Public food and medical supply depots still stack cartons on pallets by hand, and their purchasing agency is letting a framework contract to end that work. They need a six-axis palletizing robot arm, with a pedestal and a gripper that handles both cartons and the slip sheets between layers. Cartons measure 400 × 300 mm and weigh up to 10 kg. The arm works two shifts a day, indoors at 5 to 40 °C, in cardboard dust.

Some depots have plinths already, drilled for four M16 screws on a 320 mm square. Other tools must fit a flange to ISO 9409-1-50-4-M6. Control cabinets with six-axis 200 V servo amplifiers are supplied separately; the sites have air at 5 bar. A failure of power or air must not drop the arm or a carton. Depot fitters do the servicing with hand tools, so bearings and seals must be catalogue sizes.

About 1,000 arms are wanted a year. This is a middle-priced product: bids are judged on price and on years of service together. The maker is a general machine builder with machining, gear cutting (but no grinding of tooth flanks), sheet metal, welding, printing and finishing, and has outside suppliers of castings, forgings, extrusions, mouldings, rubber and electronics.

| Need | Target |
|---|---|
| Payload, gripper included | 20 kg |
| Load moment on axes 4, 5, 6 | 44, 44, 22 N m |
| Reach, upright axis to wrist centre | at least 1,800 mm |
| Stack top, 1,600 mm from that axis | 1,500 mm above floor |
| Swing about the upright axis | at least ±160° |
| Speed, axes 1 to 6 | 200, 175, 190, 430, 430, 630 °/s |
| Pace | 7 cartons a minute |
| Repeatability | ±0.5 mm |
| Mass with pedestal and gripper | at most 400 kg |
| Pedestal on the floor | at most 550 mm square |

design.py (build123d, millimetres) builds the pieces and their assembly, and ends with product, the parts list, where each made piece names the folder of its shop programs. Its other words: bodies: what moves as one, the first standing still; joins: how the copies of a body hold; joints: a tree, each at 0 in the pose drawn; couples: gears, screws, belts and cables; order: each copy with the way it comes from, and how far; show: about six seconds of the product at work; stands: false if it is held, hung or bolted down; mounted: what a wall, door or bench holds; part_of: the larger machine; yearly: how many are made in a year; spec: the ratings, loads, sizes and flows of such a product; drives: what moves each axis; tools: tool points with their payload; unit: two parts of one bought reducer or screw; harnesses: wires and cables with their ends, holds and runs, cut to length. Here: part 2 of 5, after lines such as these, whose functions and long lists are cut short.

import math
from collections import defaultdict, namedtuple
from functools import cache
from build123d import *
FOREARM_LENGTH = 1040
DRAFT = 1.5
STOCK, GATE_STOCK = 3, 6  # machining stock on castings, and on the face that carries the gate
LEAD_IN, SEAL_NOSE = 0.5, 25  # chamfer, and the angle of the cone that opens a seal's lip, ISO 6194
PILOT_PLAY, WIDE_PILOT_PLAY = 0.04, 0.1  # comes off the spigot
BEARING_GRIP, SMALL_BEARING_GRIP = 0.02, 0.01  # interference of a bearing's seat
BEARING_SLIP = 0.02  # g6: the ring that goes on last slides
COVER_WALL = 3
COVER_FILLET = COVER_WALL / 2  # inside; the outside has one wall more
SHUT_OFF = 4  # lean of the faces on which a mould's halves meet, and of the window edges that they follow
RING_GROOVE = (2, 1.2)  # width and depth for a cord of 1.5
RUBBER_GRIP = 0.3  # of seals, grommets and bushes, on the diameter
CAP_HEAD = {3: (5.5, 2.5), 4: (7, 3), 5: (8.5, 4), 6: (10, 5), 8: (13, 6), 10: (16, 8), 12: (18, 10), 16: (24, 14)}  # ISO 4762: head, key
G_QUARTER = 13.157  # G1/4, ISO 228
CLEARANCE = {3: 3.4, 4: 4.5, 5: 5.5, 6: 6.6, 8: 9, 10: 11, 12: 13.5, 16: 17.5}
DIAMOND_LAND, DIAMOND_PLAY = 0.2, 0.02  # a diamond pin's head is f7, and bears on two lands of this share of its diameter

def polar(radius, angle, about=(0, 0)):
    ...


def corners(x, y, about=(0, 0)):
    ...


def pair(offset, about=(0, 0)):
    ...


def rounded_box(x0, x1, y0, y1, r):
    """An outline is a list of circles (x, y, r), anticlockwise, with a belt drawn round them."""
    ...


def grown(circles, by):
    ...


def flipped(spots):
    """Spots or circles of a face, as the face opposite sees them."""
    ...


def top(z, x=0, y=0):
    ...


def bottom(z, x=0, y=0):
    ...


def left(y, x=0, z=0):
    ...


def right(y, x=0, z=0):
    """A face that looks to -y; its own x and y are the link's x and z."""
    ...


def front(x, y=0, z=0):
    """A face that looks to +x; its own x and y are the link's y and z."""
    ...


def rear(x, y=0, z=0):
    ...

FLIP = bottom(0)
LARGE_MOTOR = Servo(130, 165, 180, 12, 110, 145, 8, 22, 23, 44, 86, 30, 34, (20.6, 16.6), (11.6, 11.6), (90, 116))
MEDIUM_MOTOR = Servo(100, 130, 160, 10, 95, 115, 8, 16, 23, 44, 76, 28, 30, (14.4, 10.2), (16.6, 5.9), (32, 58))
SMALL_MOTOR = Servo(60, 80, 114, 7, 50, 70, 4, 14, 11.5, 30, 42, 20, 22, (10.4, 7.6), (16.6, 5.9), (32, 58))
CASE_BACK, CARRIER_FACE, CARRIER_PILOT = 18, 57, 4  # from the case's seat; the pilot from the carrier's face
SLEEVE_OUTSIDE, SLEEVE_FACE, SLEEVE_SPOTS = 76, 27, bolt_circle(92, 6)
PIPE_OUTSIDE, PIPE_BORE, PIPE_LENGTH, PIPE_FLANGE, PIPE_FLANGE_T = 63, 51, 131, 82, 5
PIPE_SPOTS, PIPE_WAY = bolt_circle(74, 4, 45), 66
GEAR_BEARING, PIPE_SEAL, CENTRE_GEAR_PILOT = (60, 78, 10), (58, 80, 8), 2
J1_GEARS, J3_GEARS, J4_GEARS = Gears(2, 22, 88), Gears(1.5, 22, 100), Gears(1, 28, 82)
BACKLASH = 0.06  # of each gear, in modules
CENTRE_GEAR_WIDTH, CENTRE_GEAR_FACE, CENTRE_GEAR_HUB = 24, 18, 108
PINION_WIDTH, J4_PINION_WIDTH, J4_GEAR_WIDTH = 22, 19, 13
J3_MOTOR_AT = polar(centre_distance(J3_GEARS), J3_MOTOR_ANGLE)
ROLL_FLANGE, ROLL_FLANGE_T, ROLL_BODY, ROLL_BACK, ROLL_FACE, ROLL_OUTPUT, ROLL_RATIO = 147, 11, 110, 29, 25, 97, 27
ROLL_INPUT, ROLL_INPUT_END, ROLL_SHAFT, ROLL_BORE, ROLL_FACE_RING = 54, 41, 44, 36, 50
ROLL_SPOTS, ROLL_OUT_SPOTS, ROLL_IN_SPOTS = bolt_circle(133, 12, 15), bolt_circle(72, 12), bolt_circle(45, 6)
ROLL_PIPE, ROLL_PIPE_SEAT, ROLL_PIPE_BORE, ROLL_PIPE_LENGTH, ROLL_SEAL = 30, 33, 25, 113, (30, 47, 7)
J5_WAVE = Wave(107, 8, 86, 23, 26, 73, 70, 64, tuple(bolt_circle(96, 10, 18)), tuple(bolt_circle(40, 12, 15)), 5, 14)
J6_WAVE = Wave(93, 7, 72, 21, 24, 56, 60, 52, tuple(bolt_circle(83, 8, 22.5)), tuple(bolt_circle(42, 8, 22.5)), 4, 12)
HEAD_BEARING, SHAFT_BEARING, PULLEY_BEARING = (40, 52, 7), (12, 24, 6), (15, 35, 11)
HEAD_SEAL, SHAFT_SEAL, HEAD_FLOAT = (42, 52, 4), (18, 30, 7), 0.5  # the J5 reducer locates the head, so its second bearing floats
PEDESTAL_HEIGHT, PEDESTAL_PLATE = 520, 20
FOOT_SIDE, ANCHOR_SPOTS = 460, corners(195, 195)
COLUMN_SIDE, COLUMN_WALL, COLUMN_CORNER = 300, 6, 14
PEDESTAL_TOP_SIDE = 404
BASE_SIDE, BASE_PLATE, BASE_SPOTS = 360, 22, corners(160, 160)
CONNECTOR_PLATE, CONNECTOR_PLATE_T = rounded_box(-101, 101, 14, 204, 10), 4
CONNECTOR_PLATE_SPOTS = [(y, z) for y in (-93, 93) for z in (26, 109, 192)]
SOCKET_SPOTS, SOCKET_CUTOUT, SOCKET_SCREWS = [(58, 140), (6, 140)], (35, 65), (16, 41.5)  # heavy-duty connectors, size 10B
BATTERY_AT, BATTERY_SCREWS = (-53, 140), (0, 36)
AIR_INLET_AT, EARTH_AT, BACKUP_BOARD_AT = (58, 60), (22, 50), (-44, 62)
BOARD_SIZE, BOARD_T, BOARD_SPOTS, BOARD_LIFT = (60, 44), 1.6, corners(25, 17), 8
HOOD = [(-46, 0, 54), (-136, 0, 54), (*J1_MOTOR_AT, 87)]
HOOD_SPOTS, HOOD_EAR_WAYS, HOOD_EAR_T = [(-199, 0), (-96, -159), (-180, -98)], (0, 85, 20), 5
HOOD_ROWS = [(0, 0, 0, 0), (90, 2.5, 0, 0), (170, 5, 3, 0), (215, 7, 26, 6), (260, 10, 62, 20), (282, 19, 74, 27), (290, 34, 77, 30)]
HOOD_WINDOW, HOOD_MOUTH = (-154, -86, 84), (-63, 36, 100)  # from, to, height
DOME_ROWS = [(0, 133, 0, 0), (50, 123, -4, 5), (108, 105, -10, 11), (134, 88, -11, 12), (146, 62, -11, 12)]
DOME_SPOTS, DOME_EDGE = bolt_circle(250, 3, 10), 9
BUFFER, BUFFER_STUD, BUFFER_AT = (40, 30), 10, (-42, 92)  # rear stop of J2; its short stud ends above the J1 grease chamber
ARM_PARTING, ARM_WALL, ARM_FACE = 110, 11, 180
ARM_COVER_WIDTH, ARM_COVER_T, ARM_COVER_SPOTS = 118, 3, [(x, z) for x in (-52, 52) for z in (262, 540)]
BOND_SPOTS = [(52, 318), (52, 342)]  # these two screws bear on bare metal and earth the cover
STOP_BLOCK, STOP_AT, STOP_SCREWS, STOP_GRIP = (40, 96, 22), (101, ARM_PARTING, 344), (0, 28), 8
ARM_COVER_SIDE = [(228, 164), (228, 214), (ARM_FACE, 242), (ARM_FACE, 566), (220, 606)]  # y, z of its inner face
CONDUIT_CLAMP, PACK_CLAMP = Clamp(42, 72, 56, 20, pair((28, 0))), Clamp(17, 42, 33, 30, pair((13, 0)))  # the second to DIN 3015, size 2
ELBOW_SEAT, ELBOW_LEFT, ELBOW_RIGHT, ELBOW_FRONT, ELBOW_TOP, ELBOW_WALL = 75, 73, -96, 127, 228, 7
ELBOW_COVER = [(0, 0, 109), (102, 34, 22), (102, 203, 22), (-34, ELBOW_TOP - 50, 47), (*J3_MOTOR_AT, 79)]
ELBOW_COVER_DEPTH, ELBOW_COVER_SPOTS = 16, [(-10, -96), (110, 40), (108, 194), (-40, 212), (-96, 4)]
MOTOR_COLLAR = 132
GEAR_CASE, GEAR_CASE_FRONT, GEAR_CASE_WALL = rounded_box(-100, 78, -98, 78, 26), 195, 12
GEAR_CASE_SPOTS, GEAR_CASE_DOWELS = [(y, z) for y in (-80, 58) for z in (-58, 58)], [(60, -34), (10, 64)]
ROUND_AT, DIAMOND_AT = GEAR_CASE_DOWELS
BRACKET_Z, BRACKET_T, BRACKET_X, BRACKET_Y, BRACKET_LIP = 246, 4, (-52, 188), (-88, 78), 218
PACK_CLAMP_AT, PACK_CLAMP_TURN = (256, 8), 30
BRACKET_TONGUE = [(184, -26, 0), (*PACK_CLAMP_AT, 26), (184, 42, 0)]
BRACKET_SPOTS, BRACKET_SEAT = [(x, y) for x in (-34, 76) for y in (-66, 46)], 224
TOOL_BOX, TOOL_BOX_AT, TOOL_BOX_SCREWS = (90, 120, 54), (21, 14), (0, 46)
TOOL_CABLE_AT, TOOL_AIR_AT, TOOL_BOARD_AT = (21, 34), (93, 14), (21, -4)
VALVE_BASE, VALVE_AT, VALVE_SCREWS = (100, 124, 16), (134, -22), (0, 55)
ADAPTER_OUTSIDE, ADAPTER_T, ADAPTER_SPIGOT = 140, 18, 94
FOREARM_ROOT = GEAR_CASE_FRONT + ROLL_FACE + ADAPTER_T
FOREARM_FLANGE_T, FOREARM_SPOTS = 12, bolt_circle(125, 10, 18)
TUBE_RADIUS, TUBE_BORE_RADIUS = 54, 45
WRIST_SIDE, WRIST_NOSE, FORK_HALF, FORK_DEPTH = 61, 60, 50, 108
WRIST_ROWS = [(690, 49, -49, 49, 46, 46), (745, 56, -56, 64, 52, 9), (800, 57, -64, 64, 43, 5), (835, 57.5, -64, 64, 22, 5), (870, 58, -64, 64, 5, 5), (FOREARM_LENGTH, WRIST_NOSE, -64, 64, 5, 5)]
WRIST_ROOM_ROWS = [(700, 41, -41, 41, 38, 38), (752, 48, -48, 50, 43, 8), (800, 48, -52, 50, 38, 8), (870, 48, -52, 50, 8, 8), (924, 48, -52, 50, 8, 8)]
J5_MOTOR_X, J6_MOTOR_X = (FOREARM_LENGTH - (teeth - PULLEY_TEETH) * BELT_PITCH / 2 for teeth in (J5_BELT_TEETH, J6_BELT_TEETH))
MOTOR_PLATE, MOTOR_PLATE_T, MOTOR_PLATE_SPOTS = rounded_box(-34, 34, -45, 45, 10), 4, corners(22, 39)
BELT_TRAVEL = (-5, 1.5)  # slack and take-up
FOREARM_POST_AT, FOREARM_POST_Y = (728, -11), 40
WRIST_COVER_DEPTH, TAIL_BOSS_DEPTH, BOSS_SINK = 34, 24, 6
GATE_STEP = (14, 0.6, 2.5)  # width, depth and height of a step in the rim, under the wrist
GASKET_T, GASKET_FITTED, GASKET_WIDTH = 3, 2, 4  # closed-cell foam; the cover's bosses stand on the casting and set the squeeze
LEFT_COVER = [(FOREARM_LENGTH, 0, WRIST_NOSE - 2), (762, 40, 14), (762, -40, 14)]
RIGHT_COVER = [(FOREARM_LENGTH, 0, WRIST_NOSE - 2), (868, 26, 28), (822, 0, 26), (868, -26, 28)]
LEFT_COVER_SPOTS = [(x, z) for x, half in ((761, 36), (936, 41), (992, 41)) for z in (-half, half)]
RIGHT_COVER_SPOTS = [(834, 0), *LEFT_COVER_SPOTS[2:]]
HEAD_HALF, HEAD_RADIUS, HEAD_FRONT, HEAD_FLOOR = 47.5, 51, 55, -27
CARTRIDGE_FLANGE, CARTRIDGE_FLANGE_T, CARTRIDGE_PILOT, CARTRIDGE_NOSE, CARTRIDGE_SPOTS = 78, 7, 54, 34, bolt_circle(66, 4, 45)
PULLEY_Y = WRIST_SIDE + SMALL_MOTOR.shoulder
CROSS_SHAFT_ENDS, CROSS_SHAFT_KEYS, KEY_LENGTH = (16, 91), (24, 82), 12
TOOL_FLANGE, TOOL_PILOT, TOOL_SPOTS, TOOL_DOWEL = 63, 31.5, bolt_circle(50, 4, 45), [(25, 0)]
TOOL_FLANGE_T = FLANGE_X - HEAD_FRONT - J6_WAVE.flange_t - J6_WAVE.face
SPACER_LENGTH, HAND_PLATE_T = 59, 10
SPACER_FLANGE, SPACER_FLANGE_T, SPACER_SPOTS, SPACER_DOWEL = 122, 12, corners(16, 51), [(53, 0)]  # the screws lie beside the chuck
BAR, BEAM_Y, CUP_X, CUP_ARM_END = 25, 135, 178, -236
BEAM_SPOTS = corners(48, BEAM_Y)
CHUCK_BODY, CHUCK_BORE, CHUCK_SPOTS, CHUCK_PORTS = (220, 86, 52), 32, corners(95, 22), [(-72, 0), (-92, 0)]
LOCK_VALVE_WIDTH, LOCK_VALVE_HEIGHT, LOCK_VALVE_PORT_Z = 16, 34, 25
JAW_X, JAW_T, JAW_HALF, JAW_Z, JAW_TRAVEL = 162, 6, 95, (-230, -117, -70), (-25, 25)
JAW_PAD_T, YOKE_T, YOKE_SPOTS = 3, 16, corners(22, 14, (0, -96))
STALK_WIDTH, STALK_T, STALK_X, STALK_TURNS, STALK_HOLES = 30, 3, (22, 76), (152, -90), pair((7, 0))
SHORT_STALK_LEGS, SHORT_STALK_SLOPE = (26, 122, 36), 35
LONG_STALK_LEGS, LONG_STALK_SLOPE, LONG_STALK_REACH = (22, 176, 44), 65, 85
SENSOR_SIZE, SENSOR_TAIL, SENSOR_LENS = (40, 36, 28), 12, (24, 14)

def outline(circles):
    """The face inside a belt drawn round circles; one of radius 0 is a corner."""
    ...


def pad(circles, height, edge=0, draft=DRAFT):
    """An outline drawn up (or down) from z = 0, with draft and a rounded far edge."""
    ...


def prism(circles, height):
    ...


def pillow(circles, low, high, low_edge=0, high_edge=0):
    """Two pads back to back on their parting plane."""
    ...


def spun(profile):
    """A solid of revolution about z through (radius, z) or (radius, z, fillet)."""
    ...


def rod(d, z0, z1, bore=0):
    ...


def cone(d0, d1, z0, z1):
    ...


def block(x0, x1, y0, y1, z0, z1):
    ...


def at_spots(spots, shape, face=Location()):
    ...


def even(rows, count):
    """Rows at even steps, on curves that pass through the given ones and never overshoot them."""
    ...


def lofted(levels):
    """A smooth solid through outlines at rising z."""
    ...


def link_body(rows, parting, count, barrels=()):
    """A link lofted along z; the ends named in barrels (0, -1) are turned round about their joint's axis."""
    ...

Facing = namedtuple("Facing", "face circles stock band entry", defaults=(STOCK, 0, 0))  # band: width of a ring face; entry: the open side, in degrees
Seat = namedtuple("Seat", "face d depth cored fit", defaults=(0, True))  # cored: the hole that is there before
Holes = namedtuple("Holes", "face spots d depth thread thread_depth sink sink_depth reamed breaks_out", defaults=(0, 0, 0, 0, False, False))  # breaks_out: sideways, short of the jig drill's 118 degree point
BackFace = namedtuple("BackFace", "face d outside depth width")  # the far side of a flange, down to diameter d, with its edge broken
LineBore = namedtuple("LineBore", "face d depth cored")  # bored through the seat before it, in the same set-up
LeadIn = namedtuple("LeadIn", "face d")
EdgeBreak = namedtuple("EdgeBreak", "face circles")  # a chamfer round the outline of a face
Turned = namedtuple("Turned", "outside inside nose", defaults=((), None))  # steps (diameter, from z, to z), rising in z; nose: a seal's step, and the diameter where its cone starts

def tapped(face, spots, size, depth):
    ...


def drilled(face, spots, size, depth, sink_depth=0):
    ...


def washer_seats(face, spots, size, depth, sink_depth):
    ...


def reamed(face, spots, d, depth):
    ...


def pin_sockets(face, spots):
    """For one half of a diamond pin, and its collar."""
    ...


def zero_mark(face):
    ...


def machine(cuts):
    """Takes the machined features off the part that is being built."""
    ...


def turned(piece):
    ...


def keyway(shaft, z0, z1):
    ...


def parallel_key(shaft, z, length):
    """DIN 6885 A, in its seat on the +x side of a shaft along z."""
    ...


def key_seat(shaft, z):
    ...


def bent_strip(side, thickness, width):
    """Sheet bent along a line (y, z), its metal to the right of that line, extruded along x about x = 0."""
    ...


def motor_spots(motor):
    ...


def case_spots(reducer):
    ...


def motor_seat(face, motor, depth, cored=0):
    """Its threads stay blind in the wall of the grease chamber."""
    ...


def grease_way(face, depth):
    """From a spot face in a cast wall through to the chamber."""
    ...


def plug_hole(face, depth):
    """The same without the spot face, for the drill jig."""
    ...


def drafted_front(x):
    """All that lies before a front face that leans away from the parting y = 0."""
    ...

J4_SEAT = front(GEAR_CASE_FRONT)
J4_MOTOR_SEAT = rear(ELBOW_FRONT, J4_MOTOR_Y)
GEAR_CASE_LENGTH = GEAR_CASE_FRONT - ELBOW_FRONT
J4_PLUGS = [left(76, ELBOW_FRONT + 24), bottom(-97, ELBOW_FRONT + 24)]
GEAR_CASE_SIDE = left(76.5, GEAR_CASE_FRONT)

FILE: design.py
GEAR_CASE_JIG_CUTS = [plug_hole(J4_PLUGS[1], 48), zero_mark(GEAR_CASE_SIDE * Pos(-9, 0)), tapped(GEAR_CASE_SIDE, [(-17, 28), (-17, 52)], 6, 8)]  # the threads take the user's equipment
GEAR_CASE_CUTS = [
    Facing(rear(ELBOW_FRONT), flipped(grown(GEAR_CASE, 6)), GATE_STOCK),
    *motor_seat(J4_MOTOR_SEAT, SMALL_MOTOR, 38),
    reamed(rear(ELBOW_FRONT), flipped([ROUND_AT]), 6, 10),
    pin_sockets(rear(ELBOW_FRONT), flipped([DIAMOND_AT])),
    Facing(J4_SEAT, grown(GEAR_CASE, 6)),
    Seat(J4_SEAT, ROLL_BODY, ROLL_BACK + 1, ROLL_BODY - 10),
    Seat(front(ELBOW_FRONT + GEAR_CASE_WALL), ROLL_PIPE + 4, GEAR_CASE_WALL + 1, fit=False),
    Seat(front(ELBOW_FRONT + GEAR_CASE_WALL), ROLL_SEAL[1], ROLL_SEAL[2], ROLL_PIPE + 4),
    tapped(J4_SEAT, ROLL_SPOTS, 6, 16),
    washer_seats(J4_SEAT, GEAR_CASE_SPOTS, 8, GEAR_CASE_LENGTH, 12),
    grease_way(J4_PLUGS[0], 27),
]


@cache
def gear_case_skin():
    with BuildPart() as skin:
        add(front(ELBOW_FRONT - STOCK) * pad(GEAR_CASE, GEAR_CASE_LENGTH + 2 * STOCK, 5))
        add(J4_SEAT * top(STOCK + 1) * pad([(0, 0, ROLL_BODY / 2 - 2)], GEAR_CASE_WALL - GEAR_CASE_LENGTH - STOCK - 1, 5, 2), mode=Mode.SUBTRACT)
    return skin.part


@cache
def gear_case_room():
    """Pockets in the heavy corners, on the print that they share."""
    pockets = [pad(circles, 51, 4) for circles in (rounded_box(-82, -10, -89, -70, 9), rounded_box(10, 60, -89, -70, 9), [(-52, -68, 16)], [(-56, 54, 11)])]
    return front(ELBOW_FRONT - STOCK) * (pad(grown(GEAR_CASE, -6), -20) + pockets)


def make_j4_gear_case():
    with BuildPart() as case:
        add(gear_case_skin())
        add(gear_case_room(), mode=Mode.SUBTRACT)
        machine(GEAR_CASE_CUTS + GEAR_CASE_JIG_CUTS)
    return case.part


# ---------------------------------------------------------------- forearm
J5_SEAT, CARTRIDGE_SEAT = right(-WRIST_SIDE, FOREARM_LENGTH), left(WRIST_SIDE, FOREARM_LENGTH)
J5_PLATE_SEAT, J6_PLATE_SEAT = right(-WRIST_SIDE, J5_MOTOR_X), left(WRIST_SIDE, J6_MOTOR_X)
WRIST_FLAT = [(FOREARM_LENGTH, 0, WRIST_NOSE), (742, 24, 32), (742, -24, 32)]
CHEEK, CARTRIDGE_CORED = WRIST_SIDE - FORK_HALF, CARTRIDGE_PILOT - 7
FOREARM_CUTS = [
    Facing(right(-WRIST_SIDE), WRIST_FLAT),
    Seat(J5_SEAT, J5_WAVE.body, CHEEK + 1, J5_WAVE.body - 10),
    LineBore(right(FORK_HALF - 2, FOREARM_LENGTH), CARTRIDGE_PILOT, CHEEK + STOCK + 3, CARTRIDGE_CORED),
    tapped(J5_SEAT, J5_WAVE.spots, J5_WAVE.bolt, CHEEK + 3),
    tapped(J5_PLATE_SEAT, MOTOR_PLATE_SPOTS, 4, CHEEK + 2),
    tapped(right(-WRIST_SIDE), RIGHT_COVER_SPOTS, 4, CHEEK + 2),
    Facing(left(WRIST_SIDE), WRIST_FLAT),
    LeadIn(CARTRIDGE_SEAT, CARTRIDGE_PILOT),
    tapped(CARTRIDGE_SEAT, CARTRIDGE_SPOTS, 4, CHEEK + 2),
    tapped(J6_PLATE_SEAT, MOTOR_PLATE_SPOTS, 4, CHEEK + 2),
    tapped(left(WRIST_SIDE), LEFT_COVER_SPOTS, 4, CHEEK + 2),
    Holes(left(WRIST_SIDE, *FOREARM_POST_AT), [(0, 0)], 5, 27, 6, 24, 10, 4),
    Facing(rear(FOREARM_ROOT), [(0, 0, ADAPTER_OUTSIDE / 2)], GATE_STOCK, 28),
    EdgeBreak(rear(FOREARM_ROOT), [(0, 0, ADAPTER_OUTSIDE / 2)]),
    Seat(rear(FOREARM_ROOT), ADAPTER_SPIGOT, 4, 2 * TUBE_BORE_RADIUS),
    BackFace(rear(FOREARM_ROOT), 2 * TUBE_RADIUS + 4, ADAPTER_OUTSIDE, FOREARM_FLANGE_T, 10),
    drilled(rear(FOREARM_ROOT), FOREARM_SPOTS, 6, FOREARM_FLANGE_T),
]
FOREARM_JIG_CUTS = [zero_mark(bottom(1.5 - WRIST_NOSE, FOREARM_LENGTH, FORK_HALF + 4))]
ALONG_X = Rot(0, 90, 0)


@cache
def forearm_skin():
    x0, x1, r = FOREARM_ROOT - STOCK, FOREARM_ROOT + FOREARM_FLANGE_T + STOCK, ADAPTER_OUTSIDE / 2
    with BuildPart() as skin:
        add(ALONG_X * link_body(WRIST_ROWS, 0, 24, (-1,)))
        add(front(0) * spun([(0, x0), (TUBE_RADIUS + 2, x0), (TUBE_RADIUS + 1.5, x1 + 10), (TUBE_RADIUS, x1 + 60), (TUBE_RADIUS, 770), (0, 770)]))
        flange = top(-100) * prism([(x0 - 2, 0, 0), (x0, -80, 0), (x1, -80, 0), (x1 + 2, 0, 0), (x1, 80, 0), (x0, 80, 0)], 200)
        add(flange & front(0) * rod(2 * r, x0 - 5, x1 + 5))
    return skin.part


@cache
def forearm_prints():
    """The tube's mouth and the two motor windows, drawn on out of the forearm."""
    window = pad(rounded_box(-36, 38.5, -34, 34, 8), 85) + pad(rounded_box(-15, 15, 0, 44, 5), 85)
    return [front(0) * rod(2 * TUBE_BORE_RADIUS, FOREARM_ROOT - 50, 760), *(seat * top(-WRIST_SIDE) * window for seat in (J5_PLATE_SEAT, J6_PLATE_SEAT))]


@cache
def forearm_room():
    with BuildPart() as room:
        add(ALONG_X * link_body(WRIST_ROOM_ROWS, 0, 14))
        add(forearm_prints())
        add([seat * top(-WRIST_SIDE) * pad([(0, 0, SMALL_MOTOR.cap / 2 + 4)], WRIST_SIDE - SMALL_MOTOR.length - 2.5, 6) for seat in (J5_PLATE_SEAT, J6_PLATE_SEAT)])  # room for the encoders
        add(left(FOREARM_POST_Y, *FOREARM_POST_AT) * cone(16, 22, 0, 20), mode=Mode.SUBTRACT)
    return room.part


@cache
def fork_room():
    with BuildPart() as room:
        add(right(0, FOREARM_LENGTH) * pillow(rounded_box(-FORK_DEPTH - 1, 80, -80, 80, 10), -FORK_HALF, FORK_HALF, 4, 4))
        add(right(0, FOREARM_LENGTH) * pad([(0, 0, J5_WAVE.body / 2 - 1.5)], 80))
        add(left(0, FOREARM_LENGTH) * pad([(0, 0, CARTRIDGE_PILOT / 2 - 1.5)], 80))
    return room.part


def make_forearm():
    with BuildPart() as forearm:
        add(forearm_skin())
        add([forearm_room(), fork_room()], mode=Mode.SUBTRACT)
        machine(FOREARM_CUTS + FOREARM_JIG_CUTS)
    return forearm.part


# ---------------------------------------------------------------- wrist head
HEAD_OUTPUT_Y, HEAD_BEARING_Y = J5_WAVE.face - WRIST_SIDE, CARTRIDGE_NOSE + LEAD_IN
HEAD_PLUGS = [top(HEAD_RADIUS - 0.5, 0, 10), bottom(0.5 - HEAD_RADIUS, 0, 10)]
HEAD_CUTS = [
    Facing(right(-HEAD_HALF), [(0, 0, HEAD_RADIUS), (24, 0, 38)]),
    Seat(right(-HEAD_HALF), J5_WAVE.body + 1, HEAD_HALF + HEAD_OUTPUT_Y - 2.5, fit=False),
    Seat(right(HEAD_OUTPUT_Y - 2.5), J5_WAVE.output, 2.5),
    drilled(right(HEAD_OUTPUT_Y), J5_WAVE.out_spots, J5_WAVE.bolt, HEAD_FLOOR - HEAD_OUTPUT_Y),
    Facing(left(HEAD_HALF), [(0, 0, HEAD_RADIUS), (24, 0, 38)]),
    Seat(left(HEAD_HALF), 50, HEAD_HALF - HEAD_FLOOR, fit=False),
    Seat(left(HEAD_HALF), HEAD_BEARING[1] - BEARING_GRIP, HEAD_HALF - HEAD_BEARING_Y, 50),
    Facing(front(HEAD_FRONT), [(0, 0, 54)], GATE_STOCK),
    Seat(front(HEAD_FRONT), J6_WAVE.spigot, 3, 42),
    tapped(front(HEAD_FRONT), J6_WAVE.spots, J6_WAVE.bolt, 10.2)._replace(depth=11.5),
]
HEAD_JIG_CUTS = [*(plug_hole(plug, 28) for plug in HEAD_PLUGS), zero_mark(bottom(1 - HEAD_RADIUS, 0, HEAD_HALF - 8)), zero_mark(top(J6_WAVE.flange / 2 + 0.5, HEAD_FRONT - 6))]


@cache
def head_skin():
    with BuildPart() as skin:
        add(right(0) * pillow([(0, 0, HEAD_RADIUS), (22, 0, 34)], -HEAD_HALF - STOCK, HEAD_HALF + STOCK, 7, 7))
        add(front(0) * spun([(0, 0), (J6_WAVE.flange / 2 + 0.5, 0), (J6_WAVE.flange / 2 + 0.5, 70), (0, 70)]) - drafted_front(HEAD_FRONT + 4))
    return skin.part


@cache
def head_room():
    with BuildPart() as room:
        add(left(0) * spun([(0, HEAD_FLOOR + STOCK), (22, HEAD_FLOOR + STOCK), (23, 0), (21, 72), (0, 72)]))
        add(front(0) * spun([(0, 0), (21, 0), (21, 78), (0, 80)]))
    return room.part


def make_wrist_head():
    with BuildPart() as head:
        add(head_skin())
        add(head_room(), mode=Mode.SUBTRACT)
        machine(HEAD_CUTS + HEAD_JIG_CUTS)
    return head.part


# ================================================================ moulded covers: rim on z = 0, drawn along z
Shell = namedtuple("Shell", "outside room")


def moulded(shell):
    with BuildPart() as cover:
        add(shell.outside)
        add(shell.room, mode=Mode.SUBTRACT)
    return cover.part


def blended(shape, toward, radius):
    """Rounds the edges of the flat face that looks that way."""
    with BuildPart() as part:
        add(shape)
        fillet(max(part.faces().filter_by(GeomType.PLANE), key=lambda face: face.normal_at().dot(Vector(toward))).edges(), radius)
    return part.part


def hood_levels(wall):
    rows = [(z - wall * (z > 270) - bool(wall and not z), inset + wall * (1.2 if 150 < z < 270 else 1), back, bulge) for z, inset, back, bulge in HOOD_ROWS]
    nose, tail, motor = HOOD
    return [(z, grown([nose, (tail[0] + back, *tail[1:]), (motor[0] + bulge * 0.8, motor[1] + bulge * 0.3, motor[2] - bulge)], -inset)) for z, inset, back, bulge in even(rows, 24)]


def hood_windows():
    windows = (rounded_box(*HOOD_WINDOW[:2], 10, 90, 16), HOOD_WINDOW[2]), (rounded_box(-36, 44, *HOOD_MOUTH[:2], 16), HOOD_MOUTH[2])
    return [top(-1) * pad(plan, height, 6, SHUT_OFF) for plan, height in windows]


@cache
def hood_shell():
    ears = [pad([(*spot, 11), (*polar(14, angle, spot), 11)], HOOD_EAR_T) for spot, angle in zip(HOOD_SPOTS, HOOD_EAR_WAYS)]
    outside = lofted(hood_levels(0)) + ears - at_spots(HOOD_SPOTS, cone(5.5, 5.8, -1, HOOD_EAR_T + 1))
    return Shell(outside, lofted(hood_levels(COVER_WALL)) + hood_windows())


def make_motor_hood():
    return moulded(hood_shell())


@cache
def dome_shell():
    w, depth = COVER_WALL, DOME_ROWS[-1][0]
    inner_rows = [(z - w * (z > 120) - (not z), r - w * (z < depth), x, y) for z, r, x, y in DOME_ROWS]
    outside, room = (blended(lofted([(z, [(x, y, r)]) for z, r, x, y in even(rows, 16)]), (0, 0, 1), edge) for rows, edge in ((DOME_ROWS, DOME_EDGE), (inner_rows, DOME_EDGE - w)))
    scoops = [[(x, y, 6), (1.2 * x, 1.2 * y, 6)] for x, y in DOME_SPOTS]
    flare = (depth - w) * math.tan(math.radians(DRAFT))
    outside -= [top(depth) * pad(grown(scoop, flare), w - depth, COVER_FILLET) for scoop in scoops]
    with BuildPart() as hollow:
        add(room)
        add([top(depth) * pad(grown(scoop, flare + w), -depth - 2) for scoop in scoops], mode=Mode.SUBTRACT)
        fillet(hollow.edges(Select.NEW).filter_by(lambda edge: edge.center().Z > 0), COVER_FILLET)
    notch = Rot(0, 0, 220) * top(-1) * pad(rounded_box(100, 160, -24, 24, 10), 42, 6)
    return Shell(outside - at_spots(DOME_SPOTS, cone(5.5, 5.7, -1, 4)), hollow.part + notch)


def make_shoulder_cover():
    return moulded(dome_shell())


def bossed(outside, room, spots, depth):
    """A tray with a counterbored boss for each M4 screw and its washer; the boss reaches past the rim, down to the casting."""
    seat = depth - BOSS_SINK
    boss = at_spots(spots, cone(9.5, 14, -GASKET_FITTED, depth))
    feet = [foot & top(-GASKET_FITTED) * prism([(*spot, 10)], GASKET_FITTED) for foot, spot in zip(boss, spots)]
    hole = spun([(0, -3), (2.25, -3), (2.25, 0), (2.25 + seat / 100, seat), (4.8, seat), (5, depth + 1), (0, depth + 1)])
    return Shell(outside + feet - at_spots(spots, hole), room - boss)


def tray(circles, depth, edge):
    return pad(circles, depth, edge, 2), top(-1) * pad(grown(circles, -COVER_WALL), depth - COVER_WALL + 1, edge - COVER_WALL, 2)


@cache
def elbow_cover_shell():
    outside, room = tray(ELBOW_COVER, ELBOW_COVER_DEPTH, 7)
    return bossed(outside - Pos(*J3_MOTOR_AT) * cone(108, 110, 8, 20), room, ELBOW_COVER_SPOTS, ELBOW_COVER_DEPTH)


def make_elbow_cover():
    return moulded(elbow_cover_shell())


def gate_step(cover, side):
    """It lifts the mould's parting, and with it the gate, clear of the gasket."""
    (x, _, r), (wide, deep, high) = cover[0], GATE_STEP
    return top(-1, x) * pad(rounded_box(-wide / 2, wide / 2, *sorted((side * (r - deep), side * 2 * r)), 2), high + 1, draft=SHUT_OFF)


@cache
def left_cover_shell():
    outside, room = tray(LEFT_COVER, WRIST_COVER_DEPTH, 10)
    return bossed(outside, room + gate_step(LEFT_COVER, 1), LEFT_COVER_SPOTS, WRIST_COVER_DEPTH)


def make_left_wrist_cover():
    return moulded(left_cover_shell())


@cache
def right_cover_shell():
    outside, room = tray(RIGHT_COVER, WRIST_COVER_DEPTH, 10)
    ramp = right(80) * prism([(780, 2, 0), (870, WRIST_COVER_DEPTH + 1, 0), (780, WRIST_COVER_DEPTH + 1, 0)], 160)  # it runs out into the tube
    slope = -ramp.faces().sort_by(SortBy.AREA)[-1].normal_at()
    outside, room = blended(outside - ramp, slope, COVER_FILLET + COVER_WALL), blended(room - top(-COVER_WALL) * ramp, slope, COVER_FILLET)
    tail = bossed(outside, room + gate_step(RIGHT_COVER, -1), RIGHT_COVER_SPOTS[:1], TAIL_BOSS_DEPTH)
    return bossed(*tail, RIGHT_COVER_SPOTS[1:], WRIST_COVER_DEPTH)


def make_right_wrist_cover():
    return moulded(right_cover_shell())


# ================================================================ gears
# They run at up to 11.3 m/s, so the teeth are finish hobbed last, in tempered steel, and keep their accuracy: the shop has no flank grinder
# Flank pressure is highest at J1: 430 MPa at rated torque and 680 MPa at peak, of the 770 MPa that the steel bears without end
def tip_diameter(module, teeth):
    return module * (teeth + 2)


def flank_angle(module, teeth, radius):
    """Half the angle that a 20 degree involute tooth spans at that radius."""
    def involute(angle):
        return math.tan(angle) - angle

    base = module * teeth / 2 * math.cos(math.radians(20))
    return math.degrees((math.pi / 2 - BACKLASH) / teeth + involute(math.radians(20)) - involute(math.acos(min(1, base / radius))))


def tooth_gaps(module, teeth, z0, z1):
    """What the hob takes off; a tooth stands on +x."""
    pitch = module * teeth / 2
    root, tip = pitch - 1.25 * module, pitch + 1.1 * module
    foot = max(root, pitch * math.cos(math.radians(20)))
    edges = []
    for k in range(teeth):
        def at(radius, side, tooth=k):
            return polar(radius, 360 * tooth / teeth + side * flank_angle(module, teeth, radius))

        edges += [Edge.make_three_point_arc(at(foot, side), at((foot + tip) / 2, side), at(tip, side)) for side in (-1, 1)]
        edges += [Edge.make_line(at(root, side), at(foot, side)) for side in (-1, 1) if foot > root]
        edges += [Edge.make_line(at(tip, -1), at(tip, 1)), Edge.make_line(at(root, 1), at(root, -1, k + 1))]
    return top(z0) * Solid.extrude(Face(Wire.make_circle(tip + 2), [Wire(edges)]), (0, 0, z1 - z0))


CENTRE_GEAR_CUTS = [drilled(top(CENTRE_GEAR_WIDTH), SLEEVE_SPOTS, 5, CENTRE_GEAR_WIDTH, 6)]


def centre_gear_blank(gears):
    hub, lip = CENTRE_GEAR_WIDTH - CENTRE_GEAR_FACE, CENTRE_GEAR_WIDTH - 2
    return Turned([(CENTRE_GEAR_HUB, 0, hub), (tip_diameter(gears.module, gears.wheel), hub, CENTRE_GEAR_WIDTH)], [(GEAR_BEARING[1] - BEARING_GRIP, 0, lip), (72, lip, CENTRE_GEAR_WIDTH)])


def make_centre_gear(gears):
    with BuildPart() as gear:
        add(turned(centre_gear_blank(gears)))
        machine(CENTRE_GEAR_CUTS)
        add(tooth_gaps(gears.module, gears.wheel, 1, CENTRE_GEAR_WIDTH + 1), mode=Mode.SUBTRACT)
    return gear.part


def pinion_blank(gears, motor, width):
    return Turned([(tip_diameter(gears.module, gears.pinion), 0, width)], [(motor.shaft, 0, width)])


def make_pinion(gears, motor, width):
    with BuildPart() as pinion:
        add(turned(pinion_blank(gears, motor, width)))
        add([keyway(motor.shaft, -1, width + 1), tooth_gaps(gears.module, gears.pinion, -1, width + 1)], mode=Mode.SUBTRACT)
    return pinion.part


J4_GEAR = Turned([(tip_diameter(J4_GEARS.module, J4_GEARS.wheel), 0, J4_GEAR_WIDTH)], [(ROLL_INPUT, 0, 3), (ROLL_BORE, 3, J4_GEAR_WIDTH)])
J4_GEAR_CUTS = [drilled(top(J4_GEAR_WIDTH), ROLL_IN_SPOTS, 4, J4_GEAR_WIDTH - 3)]


def make_j4_gear():
    with BuildPart() as gear:
        add(turned(J4_GEAR))
        machine(J4_GEAR_CUTS)
        add(tooth_gaps(J4_GEARS.module, J4_GEARS.wheel, -1, J4_GEAR_WIDTH + 1), mode=Mode.SUBTRACT)
    return gear.part


# ================================================================ turned pieces
PIPE_SHOULDER = -CARRIER_FACE - SLEEVE_FACE - CENTRE_GEAR_PILOT
PIPE_TRACK_END = PIPE_SHOULDER - 2 * GEAR_BEARING[2] - 1  # the bearings pass over the seal's track without touching it
CABLE_PIPE = Turned([(PIPE_SEAL[0], -PIPE_LENGTH, PIPE_TRACK_END), (GEAR_BEARING[0] + BEARING_GRIP, PIPE_TRACK_END, PIPE_SHOULDER), (PIPE_OUTSIDE, PIPE_SHOULDER, 0), (PIPE_FLANGE, 0, PIPE_FLANGE_T)],
                    [(PIPE_BORE, -PIPE_LENGTH, PIPE_FLANGE_T)], (0, PIPE_SEAL[0] - 4))
CABLE_PIPE_CUTS = [drilled(top(PIPE_FLANGE_T), PIPE_SPOTS, 4, PIPE_FLANGE_T)]


def make_cable_pipe():
    with BuildPart() as pipe:
        add(turned(CABLE_PIPE))
        machine(CABLE_PIPE_CUTS)
    return pipe.part


J4_PIPE = Turned([(ROLL_PIPE, -ROLL_PIPE_LENGTH, -21), (ROLL_PIPE_SEAT + 0.06, -21, 0)], [(ROLL_PIPE_BORE, -ROLL_PIPE_LENGTH, 0)], (0, ROLL_PIPE - 2.5))


def make_j4_pipe():
    with BuildPart() as pipe:
        add(turned(J4_PIPE))
    return pipe.part


ADAPTER = Turned([(ADAPTER_OUTSIDE, -3, ADAPTER_T), (ADAPTER_SPIGOT - PILOT_PLAY, ADAPTER_T, ADAPTER_T + 3)], [(ROLL_OUTPUT, -3, 0), (ROLL_PIPE_SEAT, 0, ADAPTER_T + 3)])
ADAPTER_CUTS = [drilled(top(ADAPTER_T + 3), ROLL_OUT_SPOTS, 5, ADAPTER_T + 3, 8), tapped(top(ADAPTER_T), FOREARM_SPOTS, 6, 15)]
ADAPTER_JIG_CUTS = [zero_mark(front(ADAPTER_OUTSIDE / 2, 0, 3))]


def make_forearm_adapter():
    with BuildPart() as adapter:
        add(turned(ADAPTER))
        machine(ADAPTER_CUTS + ADAPTER_JIG_CUTS)
    return adapter.part


NOSE_Z, HEAD_TRACK_Z = CARTRIDGE_NOSE - WRIST_SIDE, HEAD_BEARING_Y + HEAD_BEARING[2] + HEAD_FLOAT - WRIST_SIDE
PULLEY_BEARING_Z = CARTRIDGE_FLANGE_T - PULLEY_BEARING[2]
SHAFT_SEAL_Z = PULLEY_BEARING_Z - 1 - SHAFT_SEAL[2]

CARTRIDGE = Turned([(HEAD_BEARING[0] - BEARING_SLIP, NOSE_Z, HEAD_TRACK_Z), (HEAD_SEAL[0], HEAD_TRACK_Z, -CHEEK), (CARTRIDGE_PILOT - PILOT_PLAY, -CHEEK, 0), (CARTRIDGE_FLANGE, 0, CARTRIDGE_FLANGE_T)],
                   [(SHAFT_BEARING[1] - SMALL_BEARING_GRIP, NOSE_Z, NOSE_Z + SHAFT_BEARING[2]), (21, NOSE_Z + SHAFT_BEARING[2], SHAFT_SEAL_Z), (SHAFT_SEAL[1], SHAFT_SEAL_Z, PULLEY_BEARING_Z),
                    (PULLEY_BEARING[1] - SMALL_BEARING_GRIP, PULLEY_BEARING_Z, CARTRIDGE_FLANGE_T)], (1, HEAD_BEARING[0] - BEARING_SLIP))
CARTRIDGE_CUTS = [drilled(top(CARTRIDGE_FLANGE_T), CARTRIDGE_SPOTS, 4, CARTRIDGE_FLANGE_T)]


def make_cartridge():
    with BuildPart() as cartridge:
        add(turned(CARTRIDGE))
        machine(CARTRIDGE_CUTS)
    return cartridge.part


COLLAR = (CARTRIDGE_NOSE + SHAFT_BEARING[2], WRIST_SIDE + PULLEY_BEARING_Z)
CROSS_SHAFT = Turned([(SHAFT_BEARING[0] + SMALL_BEARING_GRIP, CROSS_SHAFT_ENDS[0], COLLAR[0]), (SHAFT_SEAL[0], *COLLAR), (PULLEY_BEARING[0] + SMALL_BEARING_GRIP, COLLAR[1], PULLEY_Y),
                      (SMALL_MOTOR.shaft, PULLEY_Y, CROSS_SHAFT_ENDS[1])], nose=(1, SHAFT_SEAL[0] - 2.5))
CROSS_SHAFT_CUTS = [key_seat(shaft, z) for shaft, z in zip((J6_WAVE.shaft, SMALL_MOTOR.shaft), CROSS_SHAFT_KEYS)]


def make_cross_shaft():
    with BuildPart() as shaft:
        add(turned(CROSS_SHAFT))
        machine(CROSS_SHAFT_CUTS)
    return shaft.part


FLANGE_BLANK = Turned([(TOOL_FLANGE, -TOOL_FLANGE_T - 2, 0)], [(J6_WAVE.output, -TOOL_FLANGE_T - 2, -TOOL_FLANGE_T), (24, -TOOL_FLANGE_T, -6), (TOOL_PILOT, -6, 0)])
FLANGE_CUTS = [drilled(top(0), J6_WAVE.out_spots, J6_WAVE.bolt, TOOL_FLANGE_T, 6), tapped(top(0), TOOL_SPOTS, 6, 9), reamed(top(0), TOOL_DOWEL, 6, 9)]
FLANGE_JIG_CUTS = [zero_mark(rear(-TOOL_FLANGE / 2, 0, -TOOL_FLANGE_T / 2))]


def make_tool_flange():
    with BuildPart() as flange:
        add(turned(FLANGE_BLANK))
        machine(FLANGE_CUTS + FLANGE_JIG_CUTS)
    return flange.part


SPACER_NECK = SPACER_LENGTH - SPACER_FLANGE_T
SPACER = Turned([(TOOL_PILOT - PILOT_PLAY, -4, 0), (TOOL_FLANGE, 0, SPACER_NECK), (SPACER_FLANGE, SPACER_NECK, SPACER_LENGTH), (TOOL_PILOT - PILOT_PLAY, SPACER_LENGTH, SPACER_LENGTH + 4)], [(22, -4, SPACER_LENGTH + 4)])
SPACER_CUTS = [pin_sockets(bottom(0), TOOL_DOWEL), drilled(top(SPACER_LENGTH), TOOL_SPOTS, 6, SPACER_LENGTH, 6.5),
               tapped(top(SPACER_LENGTH), SPACER_SPOTS, 6, SPACER_FLANGE_T + 2), reamed(top(SPACER_LENGTH), SPACER_DOWEL, 6, 9)]


def make_gripper_spacer():
    with BuildPart() as spacer:
        add(turned(SPACER))
        machine(SPACER_CUTS)
    return spacer.part


# ================================================================ plate, sheet and bar
def plate(circles, thickness, holes=(), windows=()):
    """holes: (spots, diameter)."""
    with BuildPart() as part:
        with BuildSketch():
            add(outline(circles))
            for spots, d in holes:
                with Locations(*spots):
                    Circle(d / 2, mode=Mode.SUBTRACT)
            for window in windows:
                add(outline(window), mode=Mode.SUBTRACT)
        extrude(amount=thickness)
    return part.part


def centred_box(width, height, r, about=(0, 0)):
    return rounded_box(about[0] - width / 2, about[0] + width / 2, about[1] - height / 2, about[1] + height / 2, r)


PEDESTAL_FOOT, PEDESTAL_TOP = centred_box(FOOT_SIDE, FOOT_SIDE, 12), centred_box(PEDESTAL_TOP_SIDE, PEDESTAL_TOP_SIDE, 8)
PEDESTAL_FOOT_CUTS = [Holes(top(PEDESTAL_PLATE), ANCHOR_SPOTS, 18, PEDESTAL_PLATE + 5)]
PEDESTAL_FOOT_EDGES = [EdgeBreak(top(PEDESTAL_PLATE), PEDESTAL_FOOT)]
PEDESTAL_TOP_EDGES = [EdgeBreak(face, PEDESTAL_TOP) for face in (bottom(0), top(PEDESTAL_PLATE))]


def pedestal_foot_blank():
    return plate(PEDESTAL_FOOT, PEDESTAL_PLATE, [([(0, 0)], 200)])


def make_pedestal_foot():
    with BuildPart() as part:
        add(pedestal_foot_blank())
        machine(PEDESTAL_FOOT_EDGES + PEDESTAL_FOOT_CUTS)
    return part.part


def make_pedestal_column():
    column = centred_box(COLUMN_SIDE, COLUMN_SIDE, COLUMN_CORNER)
    return plate(column, PEDESTAL_HEIGHT - 2 * PEDESTAL_PLATE, windows=[grown(column, -COLUMN_WALL)])


PEDESTAL_TOP_CUTS = [tapped(top(PEDESTAL_PLATE), BASE_SPOTS, 16, PEDESTAL_PLATE + 5)]


def pedestal_top_blank():
    return plate(PEDESTAL_TOP, PEDESTAL_PLATE, [([(0, 0)], 120)])


def make_pedestal_top():
    with BuildPart() as part:
        add(pedestal_top_blank())
        machine(PEDESTAL_TOP_EDGES + PEDESTAL_TOP_CUTS)
    return part.part


SOCKET_SCREW_SPOTS = [spot for at in SOCKET_SPOTS for spot in corners(*SOCKET_SCREWS, at)]
BACKUP_BOARD_SPOTS = [(BACKUP_BOARD_AT[0] + x, BACKUP_BOARD_AT[1] + y) for x, y in BOARD_SPOTS]
CONNECTOR_PLATE_CUTS = [tapped(top(CONNECTOR_PLATE_T), SOCKET_SCREW_SPOTS + BACKUP_BOARD_SPOTS + pair(BATTERY_SCREWS, BATTERY_AT), 3, 6), tapped(top(CONNECTOR_PLATE_T), [EARTH_AT], 5, 7)]


def connector_plate_blank():
    cutouts = [centred_box(*SOCKET_CUTOUT, 2, at) for at in SOCKET_SPOTS]
    return plate(CONNECTOR_PLATE, CONNECTOR_PLATE_T, [(CONNECTOR_PLATE_SPOTS, CLEARANCE[5]), ([AIR_INLET_AT], 14.2), ([BATTERY_AT], 14.2)], cutouts)


def make_connector_plate():
    with BuildPart() as part:
        add(connector_plate_blank())
        machine(CONNECTOR_PLATE_CUTS)
    return part.part


MOTOR_PLATE_CUTS = [tapped(top(MOTOR_PLATE_T), motor_spots(SMALL_MOTOR), 4, 6)]


def motor_plate_blank():
    slots = [[(x + shift, y, CLEARANCE[4] / 2) for shift in BELT_TRAVEL] for x, y in MOTOR_PLATE_SPOTS]
    return plate(MOTOR_PLATE, MOTOR_PLATE_T, [([(0, 0)], SMALL_MOTOR.pilot + 0.3)], slots)


def make_motor_plate():
    with BuildPart() as part:
        add(motor_plate_blank())
        machine(MOTOR_PLATE_CUTS)
    return part.part


def make_gasket(circles):
    return plate(circles, GASKET_T, windows=[grown(circles, -GASKET_WIDTH)])


def make_motor_collar():
    """It shuts the elbow cover round the J3 motor."""
    with BuildPart() as collar:
        with BuildSketch():
            Circle(MOTOR_COLLAR / 2)
            RegularPolygon(MEDIUM_MOTOR.frame / 2 - 1.5, 8, major_radius=False, rotation=22.5, mode=Mode.SUBTRACT)
        extrude(amount=GASKET_T)
    return collar.part


LOWER_CLAMP = right(ARM_COVER_SIDE[0][0], 0, ARM_COVER_SIDE[0][1] + 12)
UPPER_CLAMP = Pos(0, *ARM_COVER_SIDE[-1]) * Rot(45, 0, 0) * top(0, 0, -12)
ARM_COVER_HOLES = [drilled(left(ARM_FACE + ARM_COVER_T), flipped(spots), size, ARM_COVER_T) for spots, size in ((ARM_COVER_SPOTS, 6), (BOND_SPOTS, 4))]
ARM_COVER_JIG_CUTS = [drilled(seat * bottom(-ARM_COVER_T), CONDUIT_CLAMP.spots, 5, ARM_COVER_T) for seat in (LOWER_CLAMP, UPPER_CLAMP)]


def make_arm_cover():
    with BuildPart() as cover:
        add(bent_strip(ARM_COVER_SIDE, ARM_COVER_T, ARM_COVER_WIDTH))
        machine(ARM_COVER_HOLES + ARM_COVER_JIG_CUTS)
    return cover.part


BRACKET_SIDE = [(BRACKET_Y[1], BRACKET_LIP), (BRACKET_Y[1], BRACKET_Z), (BRACKET_Y[0], BRACKET_Z)]
BRACKET_TOP, BRACKET_MIDDLE, BRACKET_LENGTH = top(BRACKET_Z + BRACKET_T), sum(BRACKET_X) / 2, BRACKET_X[1] - BRACKET_X[0]
BRACKET_HOLES = [drilled(BRACKET_TOP, BRACKET_SPOTS, 6, BRACKET_T), Holes(BRACKET_TOP, [TOOL_CABLE_AT, TOOL_AIR_AT], 20, BRACKET_T + 1)]
PACK_SEAT = BRACKET_TOP * Pos(*PACK_CLAMP_AT) * Rot(0, 0, PACK_CLAMP_TURN - 90)
BRACKET_THREADS = [tapped(BRACKET_TOP, pair(TOOL_BOX_SCREWS, TOOL_BOX_AT) + pair(VALVE_SCREWS, VALVE_AT), 4, 6), tapped(PACK_SEAT, PACK_CLAMP.spots, 6, 7)]


def make_valve_bracket():
    with BuildPart() as bracket:
        add(Pos(BRACKET_MIDDLE, 0, 0) * bent_strip(BRACKET_SIDE, BRACKET_T, BRACKET_LENGTH))
        add(top(BRACKET_Z) * prism(BRACKET_TONGUE, BRACKET_T))
        machine(BRACKET_HOLES + BRACKET_THREADS)
    return bracket.part


def make_board():
    return plate(centred_box(*BOARD_SIZE, 0), BOARD_T, [(BOARD_SPOTS, 3.2)])


HAND_SEAT = top(HAND_PLATE_T)  # the side that lies on the spacer
HAND_PLATE_CUTS = [Seat(HAND_SEAT, TOOL_PILOT, HAND_PLATE_T + 0.5, TOOL_PILOT - 2), drilled(HAND_SEAT, SPACER_SPOTS + BEAM_SPOTS + CHUCK_SPOTS, 6, HAND_PLATE_T), pin_sockets(HAND_SEAT, SPACER_DOWEL)]
LOCK_VALVE = [(*port, LOCK_VALVE_WIDTH / 2) for port in CHUCK_PORTS]


def gripper_plate_blank():
    with BuildPart() as part:
        with BuildSketch() as cross:
            Rectangle(130, 2 * BEAM_Y + BAR)
            Rectangle(CHUCK_BODY[0], 70)
            fillet(cross.vertices(), 10)
            with Locations((0, -90), (0, 90)):
                RectangleRounded(80, 48, 12, mode=Mode.SUBTRACT)
            add(outline(grown(LOCK_VALVE, 1)), mode=Mode.SUBTRACT)
            Circle(TOOL_PILOT / 2 - 1, mode=Mode.SUBTRACT)
        extrude(amount=HAND_PLATE_T)
    return part.part


def make_gripper_plate():
    with BuildPart() as part:
        add(gripper_plate_blank())
        machine(HAND_PLATE_CUTS)
    return part.part


def bar(width, height, length, cuts):
    with BuildPart() as part:
        with BuildSketch(Plane.YZ):
            Rectangle(width, height)
        extrude(amount=length)
        machine(cuts)
    return part.part


BEAM_LENGTH, CUP_ARM_LENGTH, CUP_PORT = 2 * CUP_X - BAR, BEAM_Y + BAR / 2 - CUP_ARM_END, 40
BEAM_CUTS = [tapped(rear(0), [(0, 0)], 8, 18), tapped(front(BEAM_LENGTH), [(0, 0)], 8, 18), tapped(bottom(-BAR / 2, BEAM_LENGTH / 2), pair((BEAM_SPOTS[0][0], 0)), 6, 13),
             *(tapped(top(BAR / 2, BEAM_LENGTH / 2 + x), STALK_HOLES, 5, 12) for x in STALK_X)]
CUP_ARM_CUTS = [tapped(rear(0), [(0, 0)], G_QUARTER, 12), Holes(rear(0), [(0, 0)], 6, CUP_PORT + 4), tapped(top(BAR / 2), [(CUP_PORT, 0)], 5, 8),
                drilled(right(-BAR / 2), [(y - CUP_ARM_END, 0) for y in (-BEAM_Y, BEAM_Y)], 8, BAR)]


def make_gripper_beam():
    return bar(BAR, BAR, BEAM_LENGTH, BEAM_CUTS)


def make_cup_arm():
    return bar(BAR, BAR, CUP_ARM_LENGTH, CUP_ARM_CUTS)


def stalk_side(start, legs, angles):
    """The upper face of a stalk whose first leg lies on the beam; the screws are at y = 0."""
    side = [(0, STALK_T)]
    for leg, angle in zip(legs, angles):
        side.append(polar(leg, angle, side[-1]))
    return [(start, STALK_T), *side[1:]]


SHORT_STALK = stalk_side(-12, SHORT_STALK_LEGS, (0, -SHORT_STALK_SLOPE, -SHORT_STALK_SLOPE - 90))
LONG_STALK = stalk_side(-STALK_WIDTH / 2, LONG_STALK_LEGS, (0, -LONG_STALK_SLOPE, 0))
LONG_STALK_TAB = rounded_box(-12, LONG_STALK_REACH, -STALK_WIDTH / 2, STALK_WIDTH / 2, 0)
# The carton sensor looks down and in at the carton's side, the sheet sensor the way of the cups
SENSOR_SEATS = [Pos(0, *SHORT_STALK[-1]) * Rot(90 - SHORT_STALK_SLOPE, 0, 0) * Pos(0, 8) * Rot(0, 0, -90), Pos(LONG_STALK_REACH, *LONG_STALK[-1]) * bottom(0, 0, -SENSOR_SIZE[1] / 2)]
SENSOR_SPOTS = [(y, x) for x, y in STALK_HOLES]
SHORT_STALK_CUTS, LONG_STALK_CUTS = ([drilled(top(STALK_T) * Rot(0, 0, -turn), STALK_HOLES, 5, STALK_T), drilled(seat * FLIP, SENSOR_SPOTS, 4, STALK_T)] for turn, seat in zip(STALK_TURNS, SENSOR_SEATS))


def make_short_stalk():
    with BuildPart() as stalk:
        add(bent_strip(SHORT_STALK, STALK_T, STALK_WIDTH))
        machine(SHORT_STALK_CUTS)
    return stalk.part


def make_long_stalk():
    with BuildPart() as stalk:
        add(Pos(LONG_STALK_REACH, 0, 0) * bent_strip(LONG_STALK, STALK_T, STALK_WIDTH))
        add(prism(LONG_STALK_TAB, STALK_T))
        machine(LONG_STALK_CUTS)
    return stalk.part


def make_jaw():
    foot, shoulder, head = JAW_Z
    jaw = [(JAW_HALF - 5, foot + 5, 5), (JAW_HALF - 5, shoulder - 5, 5), (32, head - 5, 5)]
    return plate(jaw + [(-y, z, r) for y, z, r in jaw[::-1]], JAW_T, [(YOKE_SPOTS, CLEARANCE[6])])


def make_jaw_pad():
    return plate(rounded_box(6 - JAW_HALF, JAW_HALF - 6, JAW_Z[0] + 6, JAW_Z[1] - 14, 5), JAW_PAD_T)


# ================================================================ bought parts
def polygon_bar(across, sides, z0, z1):
    with BuildPart() as part:
        with BuildSketch(Plane.XY.offset(z0)):
            RegularPolygon(across / 2, sides, major_radius=False, rotation=180 / sides)
        extrude(amount=z1 - z0)
    return part.part


def assembled(solids, hollows=()):
    with BuildPart() as part:
        for solid in solids:
            add(solid)
        for hollow in hollows:
            add(hollow, mode=Mode.SUBTRACT)
    return part.part


def make_cap_screw(size, length):
    (head, key), r = CAP_HEAD[size], size / 2
    tip = min(0.6, 0.12 * size)
    body = spun([(0, -length), (r - tip, -length), (r, tip - length), (r, 0), (head / 2, 0), (head / 2, 0.9 * size), (head / 2 - 0.1 * size, size), (0, size)])
    return assembled([body], [polygon_bar(key, 6, 0.45 * size, size)])


def make_set_screw(size, length):
    return assembled([turned(Turned([(size, -length, 0)]))], [polygon_bar(size / 2, 6, -length / 2, 0)])


def make_ring(bore, outside, length):
    return assembled([rod(outside, 0, length, bore)])


def make_dowel(d, length):
    return assembled([turned(Turned([(d, 0, length)]))])


def make_diamond_pin(d, length, collar=None):
    """Its lower half is pressed in. The head bears along y only, and lets its hole stray along x."""
    r, land = d / 2, DIAMOND_LAND * d / 2
    flank = [(land, -r), (0.75 * r, 0), (land, r)]
    with BuildPart() as pin:
        add(turned(Turned([(d, 0, length / 2), (d - DIAMOND_PLAY, length / 2, length)])))
        with BuildSketch(Plane.XY.offset(length / 2)):
            Circle(d)
            Polygon(*flank, *[(-x, -y) for x, y in flank], align=None, mode=Mode.SUBTRACT)
        extrude(amount=length, mode=Mode.SUBTRACT)
        if collar:
            add(rod(collar[0], length / 2, length / 2 + collar[1]))
    return pin.part


def make_key(shaft):
    return assembled([parallel_key(shaft, 0, KEY_LENGTH)])


def make_standoff(size, across, length, stud):
    return assembled([polygon_bar(across, 6, 0, length), rod(size, -stud, 0)], [rod(size, length - 2 * size, length)])


def make_o_ring(bore, cord):
    return assembled([Solid.make_torus((bore + cord) / 2, cord / 2)])


def ring_groove(pilot):
    """Round the foot of a pilot, from its face z = 0 into the metal."""
    return rod(pilot + 2 * RING_GROOVE[0], 0, RING_GROOVE[1], pilot)


def raceway(bearing):
    return bearing[0] + 0.32 * (bearing[1] - bearing[0])


def make_inner_ring(bearing):
    return make_ring(bearing[0], raceway(bearing), bearing[2])


def make_outer_ring(bearing):
    return make_ring(raceway(bearing) + 0.5, bearing[1], bearing[2])


def make_shaft_seal(seal):
    r, outer, w = (seal[0] - RUBBER_GRIP) / 2, (seal[1] + RUBBER_GRIP) / 2, seal[2]
    t = (outer - r) / 5
    return assembled([spun([(r + t, 0), (outer, 0), (outer, w), (outer - t, w), (outer - t, t), (r + 2 * t, t), (r + 1.5 * t, w - t / 2), (r + t / 2, w - t / 2), (r, w - t), (r, w - 1.25 * t)])])


def make_grommet():
    r = (20 + RUBBER_GRIP) / 2
    return assembled([spun([(8, -10), (r, -10), (r, 0), (12.5, 0), (12.5, 2, 1), (8, 2, 1)])])


def make_conduit_bush():
    r, bore = (PIPE_BORE + RUBBER_GRIP) / 2, CONDUIT_CLAMP.bore / 2
    return assembled([spun([(bore, -14), (r - 1, -14), (r, -12), (r, 0), (30, 0), (30, 18, 2), (bore, 18, 1)])])


def make_pipe_bush(bore):
    """A bell mouth that keeps the wires off the edge of a pipe."""
    r = (bore + 0.08) / 2
    return assembled([spun([(r - 1, -10), (r - 0.4, -10), (r, -9), (r, 0), (r + 4, 0), (r + 4, 7), (r - 1, 7, 4)])])


def make_stop_block():
    wide, long, high = STOP_BLOCK
    with BuildPart() as stop:
        add(pad(centred_box(wide, long, 4), high, 2, 0))
        machine([drilled(top(high), pair(STOP_SCREWS), 8, high, high - STOP_GRIP)])
    return stop.part


def make_buffer():
    r, high = BUFFER[0] / 2, BUFFER[1]
    return assembled([spun([(0, -BUFFER_STUD), (4, -BUFFER_STUD), (4, 0), (r, 0), (r - 1, high, 3), (0, high)])])


# ---------------------------------------------------------------- servo motors: flange face on z = 0, shaft toward +z
def motor_stations(motor):
    """Where stator, brake and encoder begin."""
    encoder = motor.cap_length - motor.length
    return -motor.flange - 4, encoder + motor.brake, encoder


def socket_mouths(motor):
    """Power and encoder sockets; they look to -x."""
    return [(-13, motor.frame / 2 + motor.power_plug[1] / 2 + 0.5, -motor.flange - z) for z in motor.sockets]


def make_motor_frame(motor):
    stator, _, encoder = motor_stations(motor)
    with BuildPart() as frame:
        with BuildSketch() as flange:
            Rectangle(motor.frame, motor.frame)
            Circle(motor.corner / 2, mode=Mode.INTERSECT)
            with Locations(*motor_spots(motor)):
                Circle(CLEARANCE[motor.bolt] / 2, mode=Mode.SUBTRACT)
        extrude(flange.sketch, -motor.flange)
        add([rod(motor.pilot - WIDE_PILOT_PLAY, 0, 3), polygon_bar(motor.frame - 2, 8, encoder, -motor.flange)])
        add(block(-13, 13, 0, motor.frame / 2 + motor.power_plug[1] + 2.5, -motor.flange - motor.sockets[1] - 12, 14 - motor.flange - motor.sockets[0]))
        for (x, y, z), (wide, high) in zip(socket_mouths(motor), (motor.power_plug, motor.encoder_plug)):
            add(block(x, x + 15, y - high / 2, y + high / 2, z - wide / 2, z + wide / 2), mode=Mode.SUBTRACT)
            if motor is LARGE_MOTOR:
                add(front(x, y, z) * rod(6, 2, 15))  # the contacts' carrier
        add([rod(0.86 * motor.frame, encoder, stator), rod(motor.shaft + 3.1, stator, 3), bottom(0) * ring_groove(motor.pilot - WIDE_PILOT_PLAY)], mode=Mode.SUBTRACT)
    return frame.part


def make_motor_stator(motor):
    stator, brake, _ = motor_stations(motor)
    return assembled([rod(0.86 * motor.frame, brake + 2, stator, 0.5 * motor.frame + 1)])


def end_screw(motor):
    return 4 if motor is SMALL_MOTOR else 6


def make_motor_rotor(motor):
    stator, brake, encoder = motor_stations(motor)
    shaft = [(motor.shaft + 3, encoder - 8, brake + 6), (0.5 * motor.frame, brake + 6, stator - 4), (motor.shaft + 3, stator - 4, motor.shoulder), (motor.shaft, motor.shoulder, motor.tip)]
    return assembled([turned(Turned(shaft)), parallel_key(motor.shaft, (motor.shoulder + motor.tip) / 2, 16)], [rod(end_screw(motor), motor.tip - 14, motor.tip)])


def make_motor_brake(motor):
    _, brake, encoder = motor_stations(motor)
    return assembled([rod(0.86 * motor.frame, encoder, brake, motor.shaft + 3.1)], [rod(0.7 * motor.frame, brake - 9, brake - 5)])


def make_motor_encoder(motor):
    encoder = motor_stations(motor)[2]
    return assembled([top(encoder) * pad([(0, 0, motor.cap / 2)], -motor.cap_length, 5, 3)], [rod(motor.cap - 10, encoder - 12, encoder)])


# ---------------------------------------------------------------- cycloidal reducers: the case seats on z = 0, the carrier looks to +z
def case_grip(reducer):
    """Flange that is left under a case screw's head."""
    return (reducer.flange - reducer.bolt - 2) // 5 * 5 + 2


def make_reducer_case(reducer):
    nose = CARRIER_FACE - CARRIER_PILOT - 2
    with BuildPart() as case:
        add(turned(Turned([(reducer.pilot - WIDE_PILOT_PLAY, -CASE_BACK, 0), (reducer.outside, 0, reducer.flange), (reducer.pilot, reducer.flange, nose)],
                          [(reducer.carrier + 0.1, -CASE_BACK, 4), (reducer.carrier - 12, 4, 30), (reducer.carrier + 0.1, 30, nose)])))
        add(rod(reducer.pilot + 11, 0, 2.4, reducer.pilot + 3), mode=Mode.SUBTRACT)  # O-ring
        machine([drilled(top(reducer.flange), case_spots(reducer), reducer.bolt, reducer.flange, reducer.flange - case_grip(reducer))])
    return case.part


def carrier_threads(reducer):
    return [(reducer.out_spots, reducer.out_bolt, CARRIER_FACE, -26)] + [(PIPE_SPOTS, 4, CARRIER_FACE, -10)] * reducer.hollow


def thread_holes(threads):
    """threads: (spots, size, z of the mouth, depth along z)."""
    return [at_spots(spots, rod(size, *sorted((z, z + depth)))) for spots, size, z, depth in threads]
